We supply small handling units to builders of pick-and-place machines. They now ask for a compact guided air cylinder with a vacuum cup on its end, to lift small flat parts out of trays.

1. Lift smooth parts of up to 0.3 kg, hanging from the cup, at -60 kPa with a safety factor of four. The smallest part offers a flat area 22 mm across.
2. Stroke 10 mm, driven by air both ways. Rated thrust (pressure times area) 33 N each way at 0.5 MPa. Line pressure can reach 0.7 MPa. Speed up to 500 mm/s empty and about 100 mm/s with the full payload.
3. The cup may turn no more than 1 degree either way under a twist of 0.02 N m. Knocks put up to 3 N sideways on its lip.
4. No hose may move with the cup. The vacuum line also carries blow-off air at up to 0.6 MPa.
5. Units stand side by side: at most 30 x 20 mm across, 130 mm long when retracted, and under 100 g.
6. Existing brackets use two M3 screws, either 11 mm apart through the wide face or 9 mm apart through the narrow face, 7 mm behind the front end. Hose fittings are M5 with a 4 mm stud. Customers add round 4 mm position switches.
7. Indoor use, 5 to 50 °C, clean dry air, a light oil film on the work.
8. The cup must be changeable on the machine by hand, and the seals renewable at a bench.
9. 6,000 units a year, at a factory cost below 60 dollars.
10. Our shop does general machining, finishing and assembly. Suppliers nearby offer castings, extrusions, sheet metal, plastic and rubber moulding, powder metal, printing, grinding and plating, and we buy standard parts freely.

# The design

**What the work asks of the unit**

1. *Cup.* The payload weighs 3 N, so a factor of four asks for 12 N. The cup seals on an inner edge of 16.8 mm: π/4 x 16.8² x 0.06 MPa = 13.3 N. Its lip is 18 mm across and fits the 22 mm flat.

2. *Bore.* Vacuum must reach the cup without a moving hose, which points to a hollow rod through both ends of the cylinder. With a 4 mm rod, a 10 mm bore has π/4 x (10² - 4²) = 66 mm² on both sides: 33 N at 0.5 MPa and 46 N at 0.7 MPa. An 8 mm bore gives only 19 N. A 12 mm bore would cut the 1.3 mm wall beside the switch grooves to 0.3 mm.

3. *Speed with a load.* The cup has 13.3 - 3 = about 10 N to spare, or 34 m/s² on 0.3 kg. Stopping from 100 mm/s then needs 0.1² / (2 x 34) = 0.15 mm. From 500 mm/s it needs 3.7 mm, more than a 2.5 mm bumper can give. These sums take a steady force; a stop whose force grows evenly as it yields needs twice the distance, so whether bumper and cup give 0.3 mm at 100 mm/s has still to be worked out. Full payload and full speed therefore stay separate limits.

**Getting vacuum to a moving cup**

4. The rod's tail slides in a closed room in the rear cap. A fixed M5 port in the cap's end feeds this room, and a 1.6 mm passage leads through the rod to the cup. A separate telescoping tube would fit the 30 mm width, but it needs a third parallel bore with its own seal and a cross passage to the cup, which works against the cost aim. A hollow guide rod needs a seal too, beside a wall of only 0.7 mm.

5. Drive air and blow-off air must not mix. The brass rod cover between tube and cap carries two U-cups that face away from each other, with 7.4 mm of bearing bore between them. Both pockets are open at the cover's ends, so the small, stiff seals go in unfolded. A pressed brass ring closes the front pocket, and the floor of the cap's seat closes the rear one.

6. The rod is 84 mm long. Run out, its full diameter still reaches 1 mm behind the last seal lip. Retracted, its tail stops 3 mm short of the room's end.

**Keeping the cup from turning**

7. One 3 mm guide rod runs 8.8 mm beside the piston rod, and a plate joins the two. A hexagonal piston rod would save the plate, but round lip seals cannot seal it. A second guide rod needs another bush and takes up the side where the ports enter.

8. The guide rod's shank is 2.85 mm in a 3 mm bush. With the piston rod's own play, the sideways freedom is 0.075 + 0.02 = 0.095 mm, and 0.095 / 8.8 is 0.6 degrees. A closer fit could bind, since the distance between the bores is only held to about 0.03 mm. The twist puts 0.02 / 0.0088 = 2.3 N on the guide rod. The cup's rubber gives far more: its waist is 0.8 mm high and 8 mm across with a 2.5 mm bore, a polar moment of 398 mm⁴, and at a shear modulus of about 1 MPa it twists 20 x 0.8 / (1 x 398) = 0.04 rad, or 2.3 degrees. The lip's cone, 3.4 mm high with a polar moment of at most 5093 mm⁴, adds at least 20 x 3.4 / (1 x 5093) = 0.013 rad, or 0.8 degrees, where the rods' play leaves only 0.4. The cup therefore needs a stiff core almost to its rim and, as that cannot stretch over the barb, a joint to the adapter that has no slack and still parts by hand; the soft rim's own twist has still to be worked out and tested, and such a cup costs more and tilts less to suit the work.

9. Side load is worst with the rod run out, when the lip stands 56 mm beyond the front bush: 3 x 56.4 = 169 N mm. The weakest section near there is the rod's front groove, just behind the bush, with a section modulus of 4.0 mm³. Even the full moment gives only 42 MPa on it, or 126 MPa with a notch factor of three for the groove's sharp corners, against a yield of about 205 MPa for 304 stainless. The front bush carries about 8.4 N on 4 x 4 mm, or 0.5 MPa. At 0.5 m/s that makes 0.26 MPa m/s, and oil-filled bronze takes about 1.8.

**Packing the body**

10. The tube is a 24 x 15 x 46 mm aluminium section with four 4.2 mm switch grooves. Their 3.6 mm mouths hold a round 4 mm switch. Between the cover's seat and a groove 1.1 mm of wall remains: 0.7 x 5.2 / 1.1 = 3.3 MPa. Beside the port threads it is 0.7 mm, but round a smaller hole: 0.7 x 2.5 / 0.7 = 2.5 MPa.

11. The cap's section is 23.5 x 14.5 mm, so it stays 0.25 mm below the tube's mounting faces and cannot lift the unit off its bracket. The price is a second extrusion die.

12. The front port lies beyond the piston seal's travel. The rear port opens into the cover's 10.4 mm seat, which is wider than the free seal. The seal therefore never rubs over a port edge.

13. The two pairs of mounting holes lie at one height and cross, so only one pair can be used at a time. The guide rod's blind hole cuts one of them and breathes through it.

**Piston and end stops**

14. The piston is in two halves that shut in a ring magnet and a gasket. Each half has a collar swaged into a groove in the rod. A threaded joint would weaken the thin-walled rod more than a 0.23 mm deep groove does. At 46 N the shoulder of the groove sees 46 / 2.7 = 17 MPa.

15. Urethane bumpers end the travel at 10.4 mm, so that tolerances cannot shorten the 10 mm stroke. Vents across their faces let air under a seated bumper. Without them only 28 of the 66 mm² would push at the start.

**Processes chosen for 6,000 a year**

- Tube and cap: extruded 6063-T6, sawn, machined and hard anodised. The die gives the switch grooves at no machining cost; in solid bar each needs an undercut pass. The bore is honed before anodising and polished after it.
- Piston rod: thick 304 tube, turned and centreless ground. Drilling 1.6 mm through 84 mm is over 50 diameters deep, too slow for this price.
- Guide rod: bright 303 bar, faced and ground to two diameters.
- Rod cover, both seal retainers, adapter and lock ring: turned C360 brass.
- Piston and magnet holder: turned 6061-T4, soft enough to swage.
- Plate: milled 6061-T6, both rod holes reamed in one set-up, slit last.
- Bumpers: injection-moulded TPU. Cup: moulded NBR, because of the oil film.
- Bought: sintered bushes, rod and piston seals, O-rings, magnet, snap ring, screws, nut and sealing washer.

There are no cables. Three fixed M5 ports take the machine's hoses, and valve, ejector and speed controllers stay on the machine.

**Assembly**

1. Press both bushes into the tube on sizing mandrels.
2. Swage piston and magnet holder onto the rod, with gasket and magnet between them; add the piston seal and bumpers.
3. Grease the rod and push it in from the rear, thread first.
4. Fit the cover's gaskets, front seal and pressed ring, then slide the cover over the tapered tail. Fit the rear seal only now, or the rod would push it out.
5. Fit the cap with two M3 x 30 screws.
6. From the front, fit the rod seal over a thin sleeve that covers the thread, then its retainer and snap ring.
7. Fix the guide rod in the plate, slide both on, set a 1 mm gap and clamp.
8. Run nut and sealing washer onto the rod. Snap the cup onto the adapter and push the lock ring on over the hexagon, since it cannot pass the lip; then screw this group on and lock it with the nut.

**Service**

- Cup: push the lock ring back over the hexagon and pull the cup off.
- Front rod seal: comes out forwards once the cup parts, plate, snap ring and retainer are off.
- Tail seal: comes out once the cap is off.
- Inner cover seal: its pressed ring must be drawn with a hook puller, or the cover changed whole.
- Piston: its outer seal can be changed once the rod is drawn out to the rear. The gasket inside is swaged in for good and is changed with the rod and piston.

**Check against the brief**

The model below still has the all-rubber cup and the swaged-in gasket. Its release waits for the stiffer cup, for the costing and for the buyer's answer on the gasket.

| Need | Verdict |
| --- | --- |
| 0.3 kg with factor four | met by area: 13.3 N against 12 N; grip on oily work to be tested |
| Flat of 22 mm | met: lip 18 mm |
| Stroke 10 mm | met: 10.4 mm between stops |
| 33 N at 0.5 MPa | met as rated; seals take an estimated 3 N of it |
| 0.7 MPa line pressure | wall stress is about 3.3 MPa, against a yield of about 170 MPa for 6063-T6; leaks to be tested |
| 500 mm/s empty, 100 mm/s loaded | to be worked out (point 3) and tested, above all the cup's hold at the end stop |
| Turn within 1 degree | missed: the rods' play gives 0.6 degrees, and the waist of the cup's rubber alone adds about 2.3 (point 8) |
| 3 N sideways | rod and bush carry it, with at most 42 MPa of bending stress in the rod before the notch factor (point 9); the rubber cup's hold is to be tested |
| No moving hose | met |
| 0.6 MPa blow-off | to be tested; up to 16 N could push on the pressed ring |
| 30 x 20 x 130 mm | met without the hose fittings: 24 x 18 x 114 mm |
| Under 100 g | met by estimate: 81 g |
| Brackets, fittings, switches | met: 3.2 mm holes for M3 screws, 11 and 9 mm apart, 7 mm behind the front end, M5 ports with 4.5 mm of full thread for the 4 mm stud, and 4.2 mm grooves for the 4 mm switches; one pair of bracket holes serves at a time; switches go in from the rear, as the mounting holes cross their grooves |
| 5 to 50 °C | to be tested |
| Cup changed by hand | no tool needed by layout for the all-rubber cup; the stiffer cup's joint is still open (point 8), and the force is to be tested |
| Seals renewable at a bench | missed for one: the piston's gasket is swaged in; the others can be changed, one of them with a puller. Question to the buyer: will a spare rod with its piston do, or must this joint come apart, at the price of a weaker rod? |
| 6,000 a year | not shown yet: the processes suit this number, but the capacity of shop and suppliers is to be confirmed |
| Below 60 dollars | not costed; part prices and shop time, with the stiffer cup, have to be added up before release; extrusion, tube stock and bought seals and bushes serve it |

The narrow vacuum passage may slow pick-up and release, so both times need testing.

design.py (build123d, millimetres) builds the pieces and their assembly, and ends with product, the parts list, where each made piece names the folder of its shop programs. Its other words: bodies: what moves as one, the first standing still; joins: how the copies of a body hold; joints: a tree, each at 0 in the pose drawn; flexible: thin and springy; stops: copies that meet at the end of a range; order: each copy with the way it comes from, and how far; show: about six seconds of the product at work; stands: false if it is held, hung or bolted down; mounted: what a wall, door or bench holds; set: formed after fitting; part_of: the larger machine; carries: the load of its use; yearly: how many are made in a year; spec: the ratings, loads, sizes and flows of such a product; drives: what moves each axis; tools: tool points with their payload; tolerances: datums, sizes and fits that matter, by piece.

FILE: design.py
"""Guided vacuum cylinder, bore 10, stroke 10, with an 18 mm flat suction pad on its hollow rod."""
from math import copysign, pi, radians, sqrt, tan

from build123d import *


# Ratings
BORE = 10
STROKE = 10
TRAVEL = STROKE + 0.4  # from bumper to bumper, so that no tolerance shortens the stroke
ROD_D = 4
WORK_BAR, MAX_BAR = 5, 7
BLOW_BAR = 6  # most at the vacuum port, to blow the work off
SPEED = 500  # mm a second at most; with the full payload the machine's speed controllers are set to about 100
PAYLOAD_KG = 0.3  # the pad at -60 kPa, with a factor of four

# Fits; clearance comes off the shaft
RUN_PLAY = 0.04  # piston rod in its bearings, both rods in the plate
GUIDE_PLAY = 0.15  # guide rod in its bush: takes up the error of the rods' distance; the pad turns 0.6 degrees each way
SLIP_PLAY = 0.05  # rod cover in tube and cap
PRESS = 0.03  # rod bearing in the tube
BUSH_PRESS = 0.02  # guide bush beside the tube's thin wall
RETAINER_PRESS, RETAINER_BAND = 0.02, 0.006  # rear seal retainer in the rod cover's nose; each diameter's band, either way
LEAD = 0.3  # lead-in of bores, spigots and rod ends
EDGE = 0.2  # broken edges
SEAL_LEAD, SEAL_LEAD_ANGLE = 0.2, 60  # a side, and the whole cone: wherever a seal enters a bore

# ISO metric threads: major diameter, pitch, tap drill
M3, M3_PITCH, M3_CORE = 3, 0.5, 2.5
M4, M4_PITCH, M4_CORE = 4, 0.7, 3.3
M5, M5_PITCH, M5_CORE = 5, 0.8, 4.2
M4_CREST = ROD_D - RUN_PLAY  # class 6g: the rod's thread is cut no larger than its running face, and passes bearing and plate
TAP_LEAD, TAP_ROOM = 2, 1.6  # pitches: a bottoming tap's lead beyond the full thread, and the drilled hole beyond the tap

TUBE_W, TUBE_D, TUBE_L = 24, 15, 36 + STROKE
CAP_W, CAP_D, CAP_L = 23.5, 14.5, 22 + STROKE
CORNER_R = 0.5
GROOVE_D, GROOVE_MOUTH, GROOVE_LIP_R = 4.2, 3.6, 0.3
GROOVE_X, GROOVE_Y = 6.5, 5.3

# Cylinder tube; heights from its rear face
MOUNT_D, MOUNT_Z = 3.2, TUBE_L - 7  # for M3 screws to ISO 4762
MOUNT_PITCH_X, MOUNT_PITCH_Y = 11, 9
MOUNT_CBORE_D, MOUNT_CBORE_DEPTH = 6, 5  # for the head of an ISO 4762 M3 screw
PORT_ZS = (10, TUBE_L - 16.5)  # M5 x 0.8 ports to ISO 16030: run out, draw in
PORT_THREAD = 4.5  # full thread for a fitting's 4 mm stud; the core hole runs on into the bore
PORT_TAP = PORT_THREAD + TAP_LEAD * M5_PITCH
SWITCH_HOLE_D = 2.5
SWITCH_HOLES = ((-GROOVE_Y, 23.5), (GROOVE_Y, 15.5))  # y, z
BORE_END_ANGLE = 140
SEAT_D = 10.4  # of the rod cover, in tube and cap; wider than the free piston seal
SEAT_L = PORT_ZS[0] + M5_CORE / 2 + 0.1  # past the rear port, whose edge so never touches that seal
BEARING_D, BEARING_L = 8, 4  # oil-filled bush to ISO 2795
ROD_HOLE_D = 4.2
GUIDE_X = -8.8
GUIDE_HOLE_D, GUIDE_HOLE_L = 4, 18  # breathes through the mounting hole that it cuts
BUSH_D, BUSH_L = 5, 4  # oil-filled bush to ISO 2795
BUSH_PILOT_D, BUSH_PILOT_L = 4.8, BUSH_L + 0.5  # room for the reamer's lead
TIE_PITCH, TIE_THREAD = 18, 4.8  # full thread; the cap's screws enter 4
TIE_TAP = TIE_THREAD + TAP_LEAD * M3_PITCH
TIE_DRILL = TIE_TAP + TAP_ROOM * M3_PITCH

# Front gland, open to the front face: rod seal, retainer, snap ring
GLAND_D = 10
GLAND_RIM = 0.6
SNAP_GROOVE_D, SNAP_GROOVE_W = 10.8, 0.9  # for a DIN 7993 B 10 ring
SNAP_WIRE, SNAP_GAP_ANGLE = 0.8, 40
RETAINER_D, RETAINER_BORE, RETAINER_L = 9.8, 4.1, 0.8  # floats in the gland and follows the rod
GLAND_L = GLAND_RIM + SNAP_GROOVE_W + RETAINER_L

# Cap
TIE_HOLE_D = 3.4
TIE_CBORE_D, TIE_CBORE_DEPTH = 6.5, 6  # breaks through the narrow faces
ROOM_D, ROOM_L = 4.5, 20  # vacuum room round the rod's tail; its M5 port to ISO 16030 lies in the end face

# Sliding seals: low-friction pneumatic sections, drawn as they are before fitting
ROD_SEAL_D, ROD_SEAL_L = 7, 2  # U-cup
ROD_SEAL_HEEL, ROD_SEAL_HEEL_PLAY = 0.9, 0.1  # only the lips touch
ROD_SEAL_LIP, ROD_SEAL_FLARE, ROD_SEAL_BEVEL = 0.45, 0.15, 0.25  # a lip's root, its preload and its trimmed end
ROD_SEAL_GROOVE_W = 2.4
ROD_SEAL_MOUTH_D = 5  # in the rear retainer and the cap: clears the inner lip, and lets the air between the lips
PISTON_SEAL_BORE, PISTON_SEAL_W = 6.5, 1.4  # double acting: two beaded rims on a slanted web that springs
PISTON_SEAL_BEAD, PISTON_SEAL_RIM, PISTON_SEAL_WEB = 0.3, 0.35, 0.7  # a bead's radius, a rim's thickness, the web along the axis
PISTON_SEAL_PRELOAD, PISTON_SEAL_STRETCH = 0.1, 0.05  # a side: in the bore, on the piston

# Static O-rings (bore, cord)
PISTON_GASKET = (3.8, 1)
COVER_GASKET = (8.5, 1)

# Rod cover; heights from the tube's rear face. Air and bumper press its tail on the floor of the cap's seat
COVER_L, COVER_TAIL = 9.6, 4.6
COVER_GROOVE_D, COVER_GROOVE_W, COVER_GROOVE_ZS = 8.8, 1.4, (3, -3.6)  # gaskets in tube and cap
REAR_RETAINER_D, REAR_RETAINER_L = 8.5, 2  # flush in the nose, on a shoulder
COVER_SHOULDER = COVER_L - REAR_RETAINER_L
NOSE_D, NOSE_L, NOSE_RAMP = 10.2, 2.5, 0.5  # relieved where the retainer's press fit swells it
FLANGE_D, FLANGE_L = 11.6, 1.2  # stops the cover if blow-off air alone pushes it
FLANGE_PLAY = 0.1  # on both faces and on the diameter: the cap's screws never load the flange
RECESS_D, RECESS_L = FLANGE_D + FLANGE_PLAY, FLANGE_L + 2 * FLANGE_PLAY

# Piston, magnet, holder and bumpers
PISTON_D, PISTON_LAND = 9.8, 0.8
PISTON_GROOVE_W = 1.8
STEM_D = 7
GASKET_POCKET_D, GASKET_POCKET_L = 5.6, 1.4
MAGNET_D, MAGNET_BORE, MAGNET_L = 9.5, 7.1, 2.5  # pressed to size by its supplier
MAGNET_PLAY = 0.1  # the holder bears on the stem, not on the magnet
HOLDER_L = 1
COLLAR_D, COLLAR_L = 5.4, 1.5
SWAGE_D, SWAGE_W = 3.5, 1  # the rod's grooves, into which the collars are swaged
BUMPER_D, BUMPER_BORE, BUMPER_L = 8, 4.6, 2.5  # stretched over the collars
VENT_W, VENT_DEPTH = 1, 0.4
PISTON_HEAD_L = 2 * PISTON_LAND + PISTON_GROOVE_W
STEM_L = MAGNET_L + MAGNET_PLAY
PISTON_L = PISTON_HEAD_L + STEM_L
BORE_L = COVER_L + 2 * BUMPER_L + PISTON_L + HOLDER_L + TRAVEL

# Rods
ROD_OUT, ROD_THREAD, THREAD_LEAD = 21, 10, 0.5  # M4 x 0.7
ROD_L, PASSAGE_D, CENTRE_D = 84, 1.6, 2.2
TAIL_TIP_D, TAIL_TAPER_L = 3.2, 1.2  # slips under the rear seals' lips
GUIDE_D = 3
GUIDE_L = 25

# Plate
PLATE_L, PLATE_W, PLATE_H = 22, 12, 8
PLATE_LEFT, PLATE_GAP, PLATE_EDGE = -11.5, 1, 0.3
SLIT_W = 1
SLIT_END = -5.5  # runs past the rod so that the jaws can close
CLAMP_X, CLAMP_CBORE_D, CLAMP_CBORE_DEPTH = 4, 6, 3.2
CLAMP_HOLE_D = 3.2
SET_THREAD, SET_DRILL = 6.3, 7.1  # in the back face

# Pad adapter; heights from its lower face
HEX_AF, HEX_CORNERS, HEX_L, HEX_TURN = 8, 8.8, 9, 20
CROWN_ANGLE = 30
ADAPTER_GRIP, ADAPTER_THREAD = 6, 6.2  # the rod's length in it, and the full thread
ADAPTER_TAP = ADAPTER_THREAD + TAP_LEAD * M4_PITCH
ADAPTER_DRILL = ADAPTER_TAP + TAP_ROOM * M4_PITCH
NECK_D, NECK_L = 5.5, 2.5
BARB_D, BARB_LAND, BARB_L, BARB_TIP_D = 7, 0.5, 2.5, 4.7

# Pad and lock ring; heights from the pad's foot
PAD_H, LIP_D = 12, 18
LIP_H, LIP_FLAT = 0.6, 0.6  # the lip is thick enough to fill
FOOT_D, FOOT_H, FOOT_R = 11, 6.2, 0.5
WAIST_D, ROOT_D, ROOT_Z = 8, 9.5, 7  # the groove under the cone lets it tilt
DISH_D, DISH_Z, THROAT_D = 6, 8, 2.5
PAD_SQUEEZE = 0.5  # on the neck and in the ring
RING_D, RING_H = 13, 3
RING_BORE = 10.2

# Bought parts
SCREW_HEAD_D, SCREW_HEAD_H, SCREW_KEY, SCREW_SOCKET = 5.5, 3, 2.5, 1.5
TIE_SCREW_L, CLAMP_SCREW_L = 30, 8
SET_SCREW_L, SET_SCREW_KEY = 4, 1.5
NUT_AF, NUT_CORNERS, NUT_H, NUT_TURN = 7, 8, 2, -10
WASHER_D, WASHER_H = 7, 1
WASHER_BORE, WASHER_LIP_BORE, WASHER_LIP_H = 5.4, M4_CORE, 1.2  # the rubber lip before it is squeezed

# Heights above the floor, with the rod drawn in
Z_TUBE = CAP_L
Z_FRONT = Z_TUBE + TUBE_L
Z_BEARING = Z_TUBE + BORE_L
Z_RETAINER = Z_FRONT - GLAND_L
Z_PISTON = Z_TUBE + COVER_L + BUMPER_L
Z_HOLDER = Z_PISTON + PISTON_L
Z_ROD = Z_FRONT + ROD_OUT - ROD_L
Z_PLATE = Z_FRONT + PLATE_GAP
Z_ADAPTER = Z_FRONT + ROD_OUT - ADAPTER_GRIP
Z_PAD = Z_ADAPTER + HEX_L
SWAGE_ZS = (Z_PISTON - COLLAR_L - Z_ROD, Z_HOLDER + HOLDER_L + COLLAR_L - SWAGE_W - Z_ROD)  # from the rod's tail

ON_BASE = (Align.CENTER, Align.CENTER, Align.MIN)
HANGING = (Align.CENTER, Align.CENTER, Align.MAX)
UNDERSIDE = Plane((0, 0, 0), x_dir=(1, 0, 0), z_dir=(0, 0, -1))


def side_face(x):
    """A face that looks along +x; its own x and y are the piece's y and z."""
    return Plane.YZ.offset(x)


def front_face(y):
    """A face that looks along -y; its own x and y are the piece's x and z."""
    return Plane.XZ.offset(-y)


def corners_at(sketch, *points):
    """The corners of a sketch that lie at these (radius, height) points."""
    return [v for v in sketch.vertices() if any(abs(v.X - r) + abs(v.Y - z) < 1e-6 for r, z in points)]


def section(width, depth):
    """The extruded section with its four switch grooves."""
    with BuildSketch() as profile:
        RectangleRounded(width, depth, CORNER_R)
        with GridLocations(2 * GROOVE_X, 2 * GROOVE_Y, 2, 2):
            Circle(GROOVE_D / 2, mode=Mode.SUBTRACT)
        with GridLocations(2 * GROOVE_X, depth, 2, 2):
            Rectangle(GROOVE_MOUTH, depth - 2 * GROOVE_Y, mode=Mode.SUBTRACT)
        lips = [v for v in profile.vertices() if abs(abs(abs(v.X) - GROOVE_X) - GROOVE_MOUTH / 2) < 1e-6]
        fillet(lips, GROOVE_LIP_R)
    return profile.sketch


def seal_bore(d, mouth, floor):
    """Half the section of a bore between two heights, with a lead-in for seals at its mouth."""
    lead = copysign(SEAL_LEAD / tan(radians(SEAL_LEAD_ANGLE / 2)), floor - mouth)
    with BuildSketch(Plane.XZ) as half:
        Polygon((0, mouth), (d / 2 + SEAL_LEAD, mouth), (d / 2, mouth + lead), (d / 2, floor), (0, floor), align=None)
    return half.sketch


def make_cylinder_tube():
    with BuildPart() as tube:
        extrude(section(TUBE_W, TUBE_D), TUBE_L)
        # Seat of the rod cover, bore and seat of the rod bearing
        revolve(seal_bore(SEAT_D, 0, SEAT_L), Axis.Z, mode=Mode.SUBTRACT)
        revolve(seal_bore(BORE, SEAT_L, BORE_L), Axis.Z, mode=Mode.SUBTRACT)
        with Locations(UNDERSIDE):
            Hole(BEARING_D / 2, BORE_L + BEARING_L)
        with Locations((0, 0, BORE_L)):
            funnel = (BORE - BEARING_D) / 2 / tan(radians(BORE_END_ANGLE / 2))
            Cone(BORE / 2, BEARING_D / 2, funnel, align=ON_BASE, mode=Mode.SUBTRACT)
        # Threads for the cap's screws
        with Locations(UNDERSIDE), GridLocations(TIE_PITCH, 0, 2, 1):
            CounterSinkHole(M3 / 2, M3 / 2 + EDGE, TIE_TAP, 90)
            Hole(M3_CORE / 2, TIE_DRILL)
        # Front gland and the piston rod's way
        with Locations((0, 0, TUBE_L)):
            CounterSinkHole(GLAND_D / 2, GLAND_D / 2 + EDGE, GLAND_L, 90)
            Hole(ROD_HOLE_D / 2, TUBE_L - BORE_L)
        with Locations((0, 0, TUBE_L - GLAND_RIM)):
            Cylinder(SNAP_GROOVE_D / 2, SNAP_GROOVE_W, align=HANGING, mode=Mode.SUBTRACT)
        revolve(seal_bore(ROD_SEAL_D, TUBE_L - GLAND_L, TUBE_L - GLAND_L - ROD_SEAL_GROOVE_W), Axis.Z, mode=Mode.SUBTRACT)
        # The guide rod's way
        with Locations((GUIDE_X, 0, TUBE_L)):
            CounterSinkHole(BUSH_D / 2, BUSH_D / 2 + EDGE, BUSH_L, 90)
            Hole(BUSH_PILOT_D / 2, BUSH_PILOT_L)
            Hole(GUIDE_HOLE_D / 2, GUIDE_HOLE_L)
        # Narrow face: air ports, mounting holes, switch holes
        with Locations(side_face(TUBE_W / 2)):
            with Locations([(0, z) for z in PORT_ZS]):
                CounterSinkHole(M5 / 2, M5 / 2 + EDGE, PORT_TAP, 90)
                Hole(M5_CORE / 2, TUBE_W / 2)
            with Locations((0, MOUNT_Z)), GridLocations(MOUNT_PITCH_Y, 0, 2, 1):
                Hole(MOUNT_D / 2, TUBE_W)
            with Locations(*SWITCH_HOLES):
                Hole(SWITCH_HOLE_D / 2, TUBE_W / 2 - GROOVE_X)
        # Wide face: counterbored mounting holes
        with Locations(front_face(-TUBE_D / 2)), Locations((0, MOUNT_Z)), GridLocations(MOUNT_PITCH_X, 0, 2, 1):
            CounterBoreHole(MOUNT_D / 2, MOUNT_CBORE_D / 2, MOUNT_CBORE_DEPTH, TUBE_D)
    return tube.part


def make_cap():
    with BuildPart() as cap:
        extrude(section(CAP_W, CAP_D), CAP_L)
        with Locations((0, 0, CAP_L)):
            CounterBoreHole(ROOM_D / 2, RECESS_D / 2, RECESS_L, ROOM_L)
        revolve(seal_bore(SEAT_D, CAP_L - RECESS_L, CAP_L - COVER_TAIL), Axis.Z, mode=Mode.SUBTRACT)
        with Locations((0, 0, CAP_L - COVER_TAIL)):
            CounterSinkHole(ROOM_D / 2, ROD_SEAL_MOUTH_D / 2, ROOM_L - COVER_TAIL, 90)
        with Locations(UNDERSIDE):
            CounterSinkHole(M5 / 2, M5 / 2 + EDGE, PORT_TAP, 90)
            Hole(M5_CORE / 2, CAP_L)
            with GridLocations(TIE_PITCH, 0, 2, 1):
                CounterBoreHole(TIE_HOLE_D / 2, TIE_CBORE_D / 2, TIE_CBORE_DEPTH, CAP_L)
    return cap.part


def make_rod_cover():
    """Closes the bore, guides the rod's tail between two seals that face away from each other, and centres the cap."""
    spigot, nose = (SEAT_D - SLIP_PLAY) / 2, NOSE_D / 2
    with BuildPart() as cover:
        with BuildSketch(Plane.XZ) as half:
            Polygon((ROD_D / 2, -COVER_TAIL), (spigot, -COVER_TAIL), (spigot, COVER_L - NOSE_L - NOSE_RAMP),
                    (nose, COVER_L - NOSE_L), (nose, COVER_L), (ROD_D / 2, COVER_L), align=None)
            with Locations((spigot, -FLANGE_PLAY - FLANGE_L)):
                Rectangle(FLANGE_D / 2 - spigot, FLANGE_L, align=Align.MIN)
            with Locations([(COVER_GROOVE_D / 2, z) for z in COVER_GROOVE_ZS]):
                Rectangle(BORE, COVER_GROOVE_W, align=Align.MIN, mode=Mode.SUBTRACT)
            chamfer(corners_at(half, (spigot, -COVER_TAIL), (nose, COVER_L)), LEAD)
        revolve(axis=Axis.Z)
        # Nose: the retainer's seat, and a seal's pocket under its shoulder
        with Locations((0, 0, COVER_L)):
            CounterSinkHole(REAR_RETAINER_D / 2, REAR_RETAINER_D / 2 + LEAD, REAR_RETAINER_L, 90)
        revolve(seal_bore(ROD_SEAL_D, COVER_SHOULDER, COVER_SHOULDER - ROD_SEAL_GROOVE_W), Axis.Z, mode=Mode.SUBTRACT)
        # Tail: a seal's pocket, which the floor of the cap's seat closes
        revolve(seal_bore(ROD_SEAL_D, -COVER_TAIL, ROD_SEAL_GROOVE_W - COVER_TAIL), Axis.Z, mode=Mode.SUBTRACT)
    return cover.part


def make_ring(outside, bore, length, edge=0.0):
    """A plain ring that stands on z = 0."""
    with BuildPart() as ring:
        Cylinder(outside / 2, length, align=ON_BASE)
        Hole(bore / 2)
        if edge:
            chamfer(ring.edges().filter_by(GeomType.CIRCLE), edge)
    return ring.part


def make_rod_bearing():
    """Pressed into the end of the bore on a sizing mandrel."""
    return make_ring(BEARING_D + PRESS, ROD_D, BEARING_L, LEAD)


def make_seal_retainer():
    """Backs the front rod seal."""
    with BuildPart() as retainer:
        Cylinder(RETAINER_D / 2, RETAINER_L, align=ON_BASE)
        chamfer(retainer.edges().filter_by(GeomType.CIRCLE), EDGE)
        Hole(RETAINER_BORE / 2)
    return retainer.part


def make_rear_seal_retainer():
    """Closes the seal's pocket in the rod cover's nose, and takes the bumper. It fits either way round."""
    return make_ring(REAR_RETAINER_D + RETAINER_PRESS, ROD_SEAL_MOUTH_D, REAR_RETAINER_L, LEAD)


def make_piston_rod():
    """A thick tube: its passage carries the vacuum from the cap to the pad."""
    radius, thread_end = (ROD_D - RUN_PLAY) / 2, ROD_L - ROD_THREAD
    with BuildPart() as rod:
        with BuildSketch(Plane.XZ) as half:
            Polygon((PASSAGE_D / 2, 0), (TAIL_TIP_D / 2, 0), (radius, TAIL_TAPER_L), (radius, thread_end),
                    (M4 / 2, thread_end), (M4 / 2, ROD_L), (PASSAGE_D / 2, ROD_L), align=None)
            chamfer(corners_at(half, (M4 / 2, ROD_L)), THREAD_LEAD)
            with Locations([(SWAGE_D / 2, z) for z in SWAGE_ZS]):
                Rectangle(ROD_D, SWAGE_W, align=Align.MIN, mode=Mode.SUBTRACT)
        revolve(axis=Axis.Z)
        with Locations(UNDERSIDE):
            CounterSinkHole(PASSAGE_D / 2, CENTRE_D / 2, CENTRE_D, 60)
    return rod.part


def collar(swaged):
    """Half the section of a collar that hangs below z = 0, from the bore outward. Swaging keeps its volume."""
    if not swaged:
        return [(ROD_D / 2, -COLLAR_L), (COLLAR_D / 2, -COLLAR_L), (COLLAR_D / 2, 0)]
    tip, knee = sqrt(COLLAR_D**2 - ROD_D**2 + SWAGE_D**2) / 2, SWAGE_W - COLLAR_L
    return [(ROD_D / 2, knee), (SWAGE_D / 2, knee), (SWAGE_D / 2, -COLLAR_L), (tip, -COLLAR_L), (tip, knee), (COLLAR_D / 2, knee), (COLLAR_D / 2, 0)]


def make_piston(swaged=True):
    floor = PISTON_L - GASKET_POCKET_L
    with BuildPart() as piston:
        with BuildSketch(Plane.XZ) as half:
            Polygon(*collar(swaged), (PISTON_D / 2, 0), (PISTON_D / 2, PISTON_HEAD_L), (STEM_D / 2, PISTON_HEAD_L), (STEM_D / 2, PISTON_L),
                    (GASKET_POCKET_D / 2, PISTON_L), (GASKET_POCKET_D / 2, floor), (ROD_D / 2, floor), align=None)
            with Locations((PISTON_SEAL_BORE / 2, PISTON_LAND)):
                Rectangle(BORE, PISTON_GROOVE_W, align=Align.MIN, mode=Mode.SUBTRACT)
            chamfer(corners_at(half, (PISTON_D / 2, 0), (PISTON_D / 2, PISTON_HEAD_L), (STEM_D / 2, PISTON_L), (GASKET_POCKET_D / 2, PISTON_L)), EDGE)
        revolve(axis=Axis.Z)
    return piston.part


def make_magnet_holder(swaged=True):
    """The piston's second half: it shuts in the magnet and the piston gasket."""
    with BuildPart() as holder:
        with BuildSketch(Plane.XZ) as half:
            Polygon(*collar(swaged), (PISTON_D / 2, 0), (PISTON_D / 2, HOLDER_L), (ROD_D / 2, HOLDER_L), align=None)
            chamfer(corners_at(half, (PISTON_D / 2, 0), (PISTON_D / 2, HOLDER_L), (ROD_D / 2, HOLDER_L)), EDGE)
        revolve(axis=Axis.Z)
    return holder.part


def make_bumper():
    """A vent across each face lets the air under a seated bumper, whichever way round it is fitted."""
    with BuildPart() as bumper:
        Cylinder(BUMPER_D / 2, BUMPER_L, align=ON_BASE)
        Hole(BUMPER_BORE / 2)
        Box(VENT_W, 2 * BUMPER_D, VENT_DEPTH, align=ON_BASE, mode=Mode.SUBTRACT)
        with Locations((0, 0, BUMPER_L)):
            Box(2 * BUMPER_D, VENT_W, VENT_DEPTH, align=HANGING, mode=Mode.SUBTRACT)
    return bumper.part


def make_guide_rod():
    with BuildPart() as rod:
        Cylinder((GUIDE_D - GUIDE_PLAY) / 2, GUIDE_L, align=ON_BASE)
        with Locations((0, 0, GUIDE_L)):
            Cylinder((GUIDE_D - RUN_PLAY) / 2, PLATE_H, align=HANGING)
        rims = rod.edges().filter_by(GeomType.CIRCLE).sort_by(Axis.Z)
        chamfer([rims[0], rims[-1]], LEAD)
    return rod.part


def make_plate():
    """Clamps the piston rod and carries the guide rod."""
    with BuildPart() as plate:
        with Locations((PLATE_LEFT + PLATE_L / 2, 0)):
            Box(PLATE_L, PLATE_W, PLATE_H, align=ON_BASE)
        chamfer(plate.edges().filter_by(Axis.Z, reverse=True), PLATE_EDGE)
        for face in (Plane.XY.offset(PLATE_H), UNDERSIDE):
            with Locations(face):
                CounterSinkHole(ROD_D / 2, ROD_D / 2 + LEAD, PLATE_H, 90)
                with Locations((GUIDE_X, 0)):
                    CounterSinkHole(GUIDE_D / 2, GUIDE_D / 2 + LEAD, PLATE_H, 90)
        # Clamp: the screw is clear in the front jaw
        with Locations(front_face(-PLATE_W / 2)), Locations((CLAMP_X, PLATE_H / 2)):
            CounterBoreHole(CLAMP_HOLE_D / 2, CLAMP_CBORE_D / 2, CLAMP_CBORE_DEPTH, PLATE_W / 2)
        with Locations((SLIT_END, 0, 0)):
            Box(PLATE_L, SLIT_W, PLATE_H, align=(Align.MIN, Align.CENTER, Align.MIN), mode=Mode.SUBTRACT)
        # Threads in the back face: the clamp screw's and the guide rod's set screw's
        with Locations(Location((0, PLATE_W / 2, PLATE_H / 2), (-90, 0, 0))):
            with Locations((CLAMP_X, 0)):
                CounterSinkHole(M3 / 2, M3 / 2 + EDGE, PLATE_W / 2, 90)
            with Locations((GUIDE_X, 0)):
                CounterSinkHole(M3 / 2, M3 / 2 + EDGE, SET_THREAD, 90)
                Hole(M3_CORE / 2, SET_DRILL)
    return plate.part


def hexagon_crown(flats, corners, height):
    """Half the section of what is turned off a hexagon: a chamfer at each end, and all beyond the diameter of its corners."""
    start = flats / 2 - EDGE
    drop = (corners / 2 - start) * tan(radians(CROWN_ANGLE))
    with BuildSketch(Plane.XZ) as crown:
        Polygon((start, 0), (flats, 0), (flats, height), (start, height), (corners / 2, height - drop), (corners / 2, drop), align=None)
    return crown.sketch


def barb(neck_d):
    """Half the section of the adapter's neck and barb, from z = 0 upward."""
    return [(neck_d / 2, 0), (neck_d / 2, NECK_L), (BARB_D / 2, NECK_L), (BARB_D / 2, NECK_L + BARB_LAND), (BARB_TIP_D / 2, NECK_L + BARB_L)]


def make_pad_adapter():
    with BuildPart() as adapter:
        with BuildSketch():
            RegularPolygon(HEX_AF / 2, 6, major_radius=False)
        extrude(amount=HEX_L)
        revolve(hexagon_crown(HEX_AF, HEX_CORNERS, HEX_L), Axis.Z, mode=Mode.SUBTRACT)
        with BuildSketch(Plane.XZ), Locations((0, HEX_L)):
            Polygon((0, 0), *barb(NECK_D), (0, NECK_L + BARB_L), align=None)
        revolve(axis=Axis.Z)
        with Locations(UNDERSIDE):
            CounterSinkHole(M4 / 2, M4 / 2 + EDGE, ADAPTER_TAP, 90)
            Hole(M4_CORE / 2, ADAPTER_DRILL)
            Hole(PASSAGE_D / 2)
    return adapter.part


def make_suction_pad():
    seat = (RING_BORE + PAD_SQUEEZE) / 2
    socket = [*barb(NECK_D - PAD_SQUEEZE), (THROAT_D / 2, NECK_L + BARB_L)]
    with BuildPart() as pad:
        with BuildSketch(Plane.XZ) as half:
            Polygon((seat, 0), (seat, RING_H), (FOOT_D / 2, RING_H), (FOOT_D / 2, FOOT_H), (WAIST_D / 2, FOOT_H),
                    (WAIST_D / 2, ROOT_Z), (ROOT_D / 2, ROOT_Z), (LIP_D / 2, PAD_H - LIP_H), (LIP_D / 2, PAD_H), (LIP_D / 2 - LIP_FLAT, PAD_H),
                    (DISH_D / 2, DISH_Z), (THROAT_D / 2, DISH_Z), *reversed(socket), align=None)
            fillet(corners_at(half, (FOOT_D / 2, FOOT_H), (DISH_D / 2, DISH_Z), (THROAT_D / 2, DISH_Z)), FOOT_R)
            fillet(corners_at(half, (WAIST_D / 2, FOOT_H), (WAIST_D / 2, ROOT_Z), (LIP_D / 2, PAD_H)), LEAD)
            chamfer(corners_at(half, (seat, 0), socket[0]), LEAD)
        revolve(axis=Axis.Z)
    return pad.part


def make_lock_ring():
    """Squeezes the pad's foot under the barb."""
    return make_ring(RING_D, RING_BORE, RING_H, EDGE)


def make_guide_bush():
    return make_ring(BUSH_D + BUSH_PRESS, GUIDE_D, BUSH_L, EDGE)


def make_magnet():
    return make_ring(MAGNET_D, MAGNET_BORE, MAGNET_L)


def make_seal_washer():
    return make_ring(WASHER_D, WASHER_BORE, WASHER_H)


def make_seal_washer_lip():
    """Squeezed into the rod's thread between nut and adapter."""
    return make_ring(WASHER_BORE, WASHER_LIP_BORE, WASHER_LIP_H)


def make_rod_seal():
    """A U-cup that stands on its heel; the air spreads its lips."""
    def lip(wall, inward):
        heel, tip = wall + inward * ROD_SEAL_HEEL_PLAY, wall - inward * ROD_SEAL_FLARE
        return [(heel, 0), (heel, ROD_SEAL_HEEL), (tip, ROD_SEAL_L - ROD_SEAL_BEVEL), (tip + inward * ROD_SEAL_BEVEL, ROD_SEAL_L),
                (heel + inward * ROD_SEAL_LIP, ROD_SEAL_HEEL)]

    with BuildPart() as seal:
        with BuildSketch(Plane.XZ):
            Polygon(*lip(ROD_SEAL_D / 2, -1), *reversed(lip(ROD_D / 2, 1)), align=None)
        revolve(axis=Axis.Z)
    return seal.part


def make_piston_seal():
    inside, outside = PISTON_SEAL_BORE / 2 - PISTON_SEAL_STRETCH, BORE / 2 + PISTON_SEAL_PRELOAD
    rim, side = (outside - inside) / 2 - PISTON_SEAL_BEAD, PISTON_SEAL_W / 2
    half = [(rim - PISTON_SEAL_RIM, side - PISTON_SEAL_WEB), (rim - PISTON_SEAL_RIM, -side), (rim, -side), (rim, side), (rim - PISTON_SEAL_RIM, side)]
    with BuildPart() as seal:
        with BuildSketch(Plane.XZ), Locations(((inside + outside) / 2, 0)):
            Polygon(*half, *[(-r, -z) for r, z in half], align=None)
            with GridLocations(2 * rim, 0, 2, 1):
                Circle(PISTON_SEAL_BEAD)
        revolve(axis=Axis.Z)
    return seal.part


def make_snap_ring():
    with BuildPart() as ring:
        with BuildSketch(Plane.XZ), Locations(((SNAP_GROOVE_D - SNAP_WIRE) / 2, 0)):
            Circle(SNAP_WIRE / 2)
        revolve(axis=Axis.Z, revolution_arc=360 - SNAP_GAP_ANGLE)
    return ring.part


def make_o_ring(bore, cord):
    with BuildPart() as ring:
        Torus((bore + cord) / 2, cord / 2)
    return ring.part


def make_socket_screw(length):
    with BuildPart() as screw:
        Cylinder(SCREW_HEAD_D / 2, SCREW_HEAD_H, align=ON_BASE)
        fillet(screw.edges().sort_by(Axis.Z)[-1], LEAD)
        Cylinder(M3 / 2, length, align=HANGING)
        with BuildSketch(Plane.XY.offset(SCREW_HEAD_H)):
            RegularPolygon(SCREW_KEY / 2, 6, major_radius=False)
        extrude(amount=-SCREW_SOCKET, mode=Mode.SUBTRACT)
    return screw.part


def make_set_screw():
    with BuildPart() as screw:
        Cylinder(M3 / 2, SET_SCREW_L, align=HANGING)
        with BuildSketch():
            RegularPolygon(SET_SCREW_KEY / 2, 6, major_radius=False)
        extrude(amount=-SET_SCREW_L / 2, mode=Mode.SUBTRACT)
    return screw.part


def make_rod_nut():
    with BuildPart() as nut:
        with BuildSketch():
            RegularPolygon(NUT_AF / 2, 6, major_radius=False)
            Circle(M4 / 2, mode=Mode.SUBTRACT)
        extrude(amount=NUT_H)
        revolve(hexagon_crown(NUT_AF, NUT_CORNERS, NUT_H), Axis.Z, mode=Mode.SUBTRACT)
    return nut.part


if __name__ == "__main__":
    bumper, rod_seal, gasket = make_bumper(), make_rod_seal(), make_o_ring(*COVER_GASKET)
    tie_screw = make_socket_screw(TIE_SCREW_L)
    z_screws = Z_PLATE + PLATE_H / 2
    assembly = Compound(children=[
        Location((0, 0, Z_TUBE)) * make_cylinder_tube(),  # Cylinder tube-1
        Location((0, 0, 0)) * make_cap(),  # Cap-1
        *[Location((side * TIE_PITCH / 2, 0, TIE_CBORE_DEPTH), (180, 0, 0)) * tie_screw for side in (-1, 1)],  # Cap screw
        Location((0, 0, Z_TUBE)) * make_rod_cover(),  # Rod cover-1
        *[Location((0, 0, Z_TUBE + z + COVER_GROOVE_W / 2)) * gasket for z in COVER_GROOVE_ZS],  # Cover gasket
        Location((0, 0, Z_BEARING)) * make_rod_bearing(),  # Rod bearing-1
        Location((0, 0, Z_RETAINER), (180, 0, 0)) * rod_seal,  # Rod seal-1
        Location((0, 0, Z_TUBE + COVER_SHOULDER - ROD_SEAL_GROOVE_W)) * rod_seal,  # Rod seal-2
        Location((0, 0, Z_TUBE - COVER_TAIL + ROD_SEAL_GROOVE_W), (180, 0, 0)) * rod_seal,  # Rod seal-3
        Location((0, 0, Z_RETAINER)) * make_seal_retainer(),  # Seal retainer-1
        Location((0, 0, Z_TUBE + COVER_SHOULDER)) * make_rear_seal_retainer(),  # Rear seal retainer-1
        Location((0, 0, Z_RETAINER + RETAINER_L + SNAP_WIRE / 2)) * make_snap_ring(),  # Snap ring-1
        Location((GUIDE_X, 0, Z_FRONT - BUSH_L)) * make_guide_bush(),  # Guide bush-1
        Location((0, 0, Z_ROD)) * make_piston_rod(),  # Piston rod-1
        Location((0, 0, Z_PISTON)) * make_piston(),  # Piston-1
        Location((0, 0, Z_PISTON + PISTON_HEAD_L / 2)) * make_piston_seal(),  # Piston seal-1
        Location((0, 0, Z_HOLDER - GASKET_POCKET_L / 2)) * make_o_ring(*PISTON_GASKET),  # Piston gasket-1
        Location((0, 0, Z_PISTON + PISTON_HEAD_L)) * make_magnet(),  # Magnet-1
        Location((0, 0, Z_HOLDER + HOLDER_L), (180, 0, 0)) * make_magnet_holder(),  # Magnet holder-1
        *[Location((0, 0, z)) * bumper for z in (Z_PISTON - BUMPER_L, Z_HOLDER + HOLDER_L)],  # Bumper
        Location((0, 0, Z_PLATE)) * make_plate(),  # Plate-1
        Location((GUIDE_X, 0, Z_PLATE + PLATE_H - GUIDE_L)) * make_guide_rod(),  # Guide rod-1
        Location((GUIDE_X, (GUIDE_D - RUN_PLAY) / 2 + SET_SCREW_L, z_screws), (-90, 0, 0)) * make_set_screw(),  # Set screw-1
        Location((CLAMP_X, CLAMP_CBORE_DEPTH - PLATE_W / 2, z_screws), (90, 0, 0)) * make_socket_screw(CLAMP_SCREW_L),  # Clamp screw-1
        Location((0, 0, Z_ADAPTER - WASHER_H - NUT_H), (0, 0, NUT_TURN)) * make_rod_nut(),  # Rod nut-1
        Location((0, 0, Z_ADAPTER - WASHER_H)) * make_seal_washer(),  # Seal washer-1
        Location((0, 0, Z_ADAPTER - (WASHER_H + WASHER_LIP_H) / 2)) * make_seal_washer_lip(),  # Seal washer lip-1
        Location((0, 0, Z_ADAPTER), (0, 0, HEX_TURN)) * make_pad_adapter(),  # Pad adapter-1
        Location((0, 0, Z_PAD)) * make_suction_pad(),  # Suction pad-1
        Location((0, 0, Z_PAD)) * make_lock_ring(),  # Lock ring-1
    ])

PISTON_AREA = pi / 4 * (BORE**2 - ROD_D**2)
PAYLOAD_N = round(PAYLOAD_KG * 9.81)
UP, DOWN = [0, 0, 1], [0, 0, -1]
SEAL_WASHER = "thread seal washer M4, steel with bonded NBR lip"


def nbr_seal(name):
    return {"bought": name, "material": "rubber NBR", "finish": "black rubber"}


def o_ring(size):
    return nbr_seal(f"ORING {size[0]}x{size[1]}")


def oiled_bush(bore, outside, length):
    return {"bought": f"oil-impregnated sintered bronze bush {bore} x {outside} x {length}, ISO 2795", "material": "sintered bronze", "finish": "bronze"}


product = {
    "name": "Guided vacuum cylinder with suction pad",
    "yearly": 6000,
    "pieces": {
        "Cylinder tube": {"folder": "cylinder_tube", "material": "aluminium 6063-T6", "finish": "anodised aluminium"},
        "Cap": {"folder": "cap", "material": "aluminium 6063-T6", "finish": "anodised aluminium"},
        "Rod cover": {"folder": "rod_cover", "material": "brass C360", "finish": "brass"},
        "Seal retainer": {"folder": "seal_retainer", "material": "brass C360", "finish": "nickel"},
        "Rear seal retainer": {"folder": "rear_seal_retainer", "material": "brass C360", "finish": "brass"},
        "Piston rod": {"folder": "piston_rod", "material": "stainless steel 304", "finish": "stainless steel",
                       "threads": [{"male": True, "d": M4, "pitch": M4_PITCH, "from": [0, 0, ROD_L], "to": [0, 0, ROD_L - ROD_THREAD]}]},
        "Piston": {"folder": "piston", "material": "aluminium 6061-T4", "finish": "aluminium", "set": True},
        "Magnet holder": {"folder": "magnet_holder", "material": "aluminium 6061-T4", "finish": "aluminium", "set": True},
        "Bumper": {"folder": "bumper", "material": "TPU", "finish": "#d9c58a plastic"},
        "Guide rod": {"folder": "guide_rod", "material": "stainless steel 303", "finish": "stainless steel"},
        "Plate": {"folder": "plate", "material": "aluminium 6061-T6", "finish": "#423d43 anodised"},
        "Pad adapter": {"folder": "pad_adapter", "material": "brass C360", "finish": "nickel",
                        "threads": [{"male": False, "d": M4, "pitch": M4_PITCH, "from": [0, 0, 0], "to": [0, 0, ADAPTER_TAP]}]},
        "Suction pad": {"folder": "suction_pad", "material": "rubber NBR", "finish": "black rubber"},
        "Lock ring": {"folder": "lock_ring", "material": "brass C360", "finish": "nickel"},
        "Cap screw": {"bought": f"ISO4762 M3x{TIE_SCREW_L}", "finish": "nickel"},
        "Clamp screw": {"bought": f"ISO4762 M3x{CLAMP_SCREW_L}", "finish": "blackened steel"},
        "Set screw": {"bought": f"ISO4026 M3x{SET_SCREW_L}", "finish": "blackened steel"},
        "Rod nut": {"bought": "ISO4035 M4", "finish": "nickel"},
        "Seal washer": {"bought": SEAL_WASHER, "material": "steel", "finish": "nickel", "grams": 0.1},
        "Seal washer lip": {"bought": SEAL_WASHER, "material": "rubber NBR", "finish": "black rubber", "grams": 0.02},
        "Magnet": {"bought": f"bonded NdFeB ring magnet {MAGNET_D} x {MAGNET_BORE} x {MAGNET_L}", "material": "NdFeB", "finish": "dark grey paint", "grams": 0.5},
        "Rod bearing": oiled_bush(ROD_D, BEARING_D, BEARING_L),
        "Guide bush": oiled_bush(GUIDE_D, BUSH_D, BUSH_L),
        "Snap ring": {"bought": f"round wire snap ring for bores DIN 7993 B {GLAND_D}", "material": "stainless spring steel 301", "finish": "stainless steel", "flexible": True},
        "Rod seal": nbr_seal(f"pneumatic U-cup lip seal {ROD_D} x {ROD_SEAL_D} x {ROD_SEAL_L}, NBR 70"),
        "Piston seal": nbr_seal(f"low-friction pneumatic piston seal, double-acting Z profile {BORE} x {PISTON_SEAL_BORE} x {PISTON_SEAL_W}, NBR 70"),
        "Piston gasket": o_ring(PISTON_GASKET),
        "Cover gasket": o_ring(COVER_GASKET),
    },
    "bodies": {
        "cylinder": ["Cylinder tube-1"],
        "rod": ["Piston rod-1", "Piston-1", "Piston seal-1", "Piston gasket-1", "Magnet-1", "Magnet holder-1", "Bumper-1", "Bumper-2", "Plate-1",
                "Guide rod-1", "Set screw-1", "Clamp screw-1", "Rod nut-1", "Seal washer-1", "Seal washer lip-1", "Pad adapter-1",
                "Suction pad-1", "Lock ring-1"],
    },
    "joins": [
        ["Rod bearing-1", "Cylinder tube-1", "press"],
        ["Guide bush-1", "Cylinder tube-1", "press"],
        ["Rear seal retainer-1", "Rod cover-1", "press"],
        ["Snap ring-1", "Cylinder tube-1", "snap"],
        ["Piston-1", "Piston rod-1", "stake"],  # its collar is swaged into the rod's groove
        ["Magnet holder-1", "Piston rod-1", "stake"],  # swaged likewise
        ["Bumper-1", "Piston-1", "press"],
        ["Bumper-2", "Magnet holder-1", "press"],
        ["Plate-1", "Piston rod-1", "clamp"],
        ["Set screw-1", "Plate-1", "glue"],  # thread locker of medium strength, which a key undoes
        ["Clamp screw-1", "Plate-1", "glue"],  # thread locker likewise
        ["Suction pad-1", "Pad adapter-1", "snap"],
        ["Lock ring-1", "Suction pad-1", "press"],
    ],
    "joints": [{"name": "stroke", "type": "slide", "on": "cylinder", "moves": "rod", "at": [0, 0, Z_BEARING], "axis": UP, "range": [0, TRAVEL]}],
    "stops": [
        {"joint": "stroke", "at": 0, "between": ["Bumper-1", "Rear seal retainer-1"]},
        {"joint": "stroke", "at": TRAVEL, "between": ["Bumper-2", "Rod bearing-1"]},
    ],
    # Air alone drives it: no cable, board or electric supply. Valve and ejector belong to the machine that carries it.
    # Rated and peak are pressure times area, as cylinders are rated; the greased seals drag about 3 N, and break away under 1 bar
    "drives": [{"joint": "stroke", "by": ["Cylinder tube-1", "Piston-1"], "rated": round(PISTON_AREA * WORK_BAR / 10),
                "peak": round(PISTON_AREA * MAX_BAR / 10), "speed": SPEED}],
    "tools": [{"on": "Suction pad-1", "at": [0, 0, Z_PAD + PAD_H], "payload_kg": PAYLOAD_KG}],
    "carries": [{"on": ["Suction pad-1"], "newtons": PAYLOAD_N, "way": UP}],  # the work hangs from the pad
    "tolerances": {
        "Rod cover": {"features": [{"at": [REAR_RETAINER_D / 2, 0, COVER_L - REAR_RETAINER_L / 2], "size": [-RETAINER_BAND, RETAINER_BAND], "ra": 0.8}]},
        "Rear seal retainer": {"features": [{"at": [(REAR_RETAINER_D + RETAINER_PRESS) / 2, 0, REAR_RETAINER_L / 2],
                                             "size": [-RETAINER_BAND, RETAINER_BAND], "ra": 0.8}]},
    },
    "stands": False,
    "mounted": ["Cylinder tube-1"],
    "part_of": "pick-and-place machine",
    "order": [
        {"put": ["Cylinder tube-1"]},
        {"put": ["Guide bush-1"], "from": UP, "travel": 10},  # flush, on a sizing mandrel whose shoulder stops on the front face
        {"put": ["Rod bearing-1"], "from": DOWN, "travel": 45},
        {"group": "piston and rod", "steps": [
            {"put": ["Piston rod-1"]},
            {"put": ["Piston-1"], "from": DOWN, "travel": 40},
            {"put": ["Piston gasket-1"], "from": UP, "travel": 60},
            {"put": ["Magnet-1"], "from": UP, "travel": 60},
            {"put": ["Magnet holder-1"], "from": UP, "travel": 60},
            {"put": ["Piston seal-1"], "from": DOWN, "travel": 35},
            {"put": ["Bumper-1"], "from": DOWN, "travel": 35},
            {"put": ["Bumper-2"], "from": UP, "travel": 60},
        ]},
        {"put": ["@piston and rod"], "from": DOWN, "travel": 75},  # bore, rod and seals greased
        {"group": "rear cover", "steps": [
            {"put": ["Rod cover-1"]},
            {"put": ["Cover gasket-1"], "from": UP, "travel": 12},
            {"put": ["Cover gasket-2"], "from": DOWN, "travel": 6},
            {"put": ["Rod seal-2"], "from": UP, "travel": 6},  # heel first, lips toward the piston: holds the drive air
            {"put": ["Rear seal retainer-1"], "from": UP, "travel": 6},  # pressed to its shoulder, with the cover standing on its tail
        ]},
        {"put": ["@rear cover"], "from": DOWN, "travel": 30},
        {"put": ["Rod seal-3"], "from": DOWN, "travel": 20},  # heel first over the rod's tail: holds the blow-off air; grease between the two
        {"put": ["Cap-1"], "from": DOWN, "travel": 20},
        {"put": ["Cap screw-1", "Cap screw-2"], "from": DOWN, "travel": 40},  # 0.5 N m
        {"put": ["Rod seal-1"], "from": UP, "travel": 30},  # lips first, over a thin fitting sleeve that covers the thread
        {"put": ["Seal retainer-1"], "from": UP, "travel": 30},
        {"put": ["Snap ring-1"], "from": UP, "travel": 30},
        {"group": "guide", "steps": [
            {"put": ["Plate-1"]},
            {"put": ["Guide rod-1"], "from": DOWN, "travel": 12},
            {"put": ["Set screw-1"], "from": [0, 1, 0], "travel": 10},
        ]},
        {"put": ["@guide"], "from": UP, "travel": 40},  # onto a 1 mm gauge, with the rod drawn in
        {"put": ["Clamp screw-1"], "from": [0, -1, 0], "travel": 15},  # 0.45 N m
        {"put": ["Rod nut-1"], "from": UP, "travel": 15},
        {"put": ["Seal washer-1", "Seal washer lip-1"], "from": UP, "travel": 12},
        {"group": "pad", "steps": [
            {"put": ["Pad adapter-1"]},
            {"put": ["Suction pad-1"], "from": UP, "travel": 10},
            {"put": ["Lock ring-1"], "from": DOWN, "travel": 15},
        ]},
        {"put": ["@pad"], "from": UP, "travel": 12},  # the nut locks it with 0.6 N m
    ],
    "show": [
        {"move": {"stroke": TRAVEL}, "seconds": 0.8},
        {"move": {"stroke": TRAVEL}, "seconds": 0.7},
        {"move": {"stroke": 0}, "seconds": 0.8},
        {"move": {"stroke": 0}, "seconds": 1},
        {"move": {"stroke": TRAVEL}, "seconds": 0.8},
        {"move": {"stroke": TRAVEL}, "seconds": 0.7},
        {"move": {"stroke": 0}, "seconds": 0.8},
    ],
    "spec": {
        "size": [TUBE_W, LIP_D, Z_PAD + PAD_H],
        "grams": 81,  # an estimate: 74 for the cylinder, 7 for pad, ring and adapter
        "mates": [["Cylinder tube-1", "M5"], ["Cap-1", "M5"], ["Cylinder tube-1", f"holes {MOUNT_PITCH_X}"], ["Cylinder tube-1", f"holes {MOUNT_PITCH_Y}"]],
        "work": [{"drive": "stroke", "by": "fluid", "out": "stroke", "travel": STROKE, "newtons": PAYLOAD_N, "rated": round(PISTON_AREA * WORK_BAR / 10)}],
        "loads": [
            {"in": "Cylinder tube-1", "bar": MAX_BAR},
            {"in": "Cap-1", "bar": BLOW_BAR},
            {"joint": "stroke", "newtons": round(PISTON_AREA * MAX_BAR / 10)},
            {"on": "Pad adapter-1", "newtons": PAYLOAD_N, "way": [0, 1, 0], "at": [0, 0, Z_PAD]},  # mounted level
        ],
        "flows": [
            {"of": "vacuum", "bar": 1, "in": [0, 0, 1], "out": [0, 0, Z_PAD + DISH_Z - 1], "bore": 1.5},
            {"of": "air", "bar": MAX_BAR, "in": [TUBE_W / 2 - 1, 0, Z_TUBE + PORT_ZS[0]], "out": [-(SEAT_D + BUMPER_D) / 4, 0, Z_PISTON - BUMPER_L / 2]},
            {"of": "air", "bar": MAX_BAR, "in": [TUBE_W / 2 - 1, 0, Z_TUBE + PORT_ZS[1]], "out": [-(BORE + ROD_D) / 4, 0, Z_TUBE + PORT_ZS[1]]},
        ],
    },
}
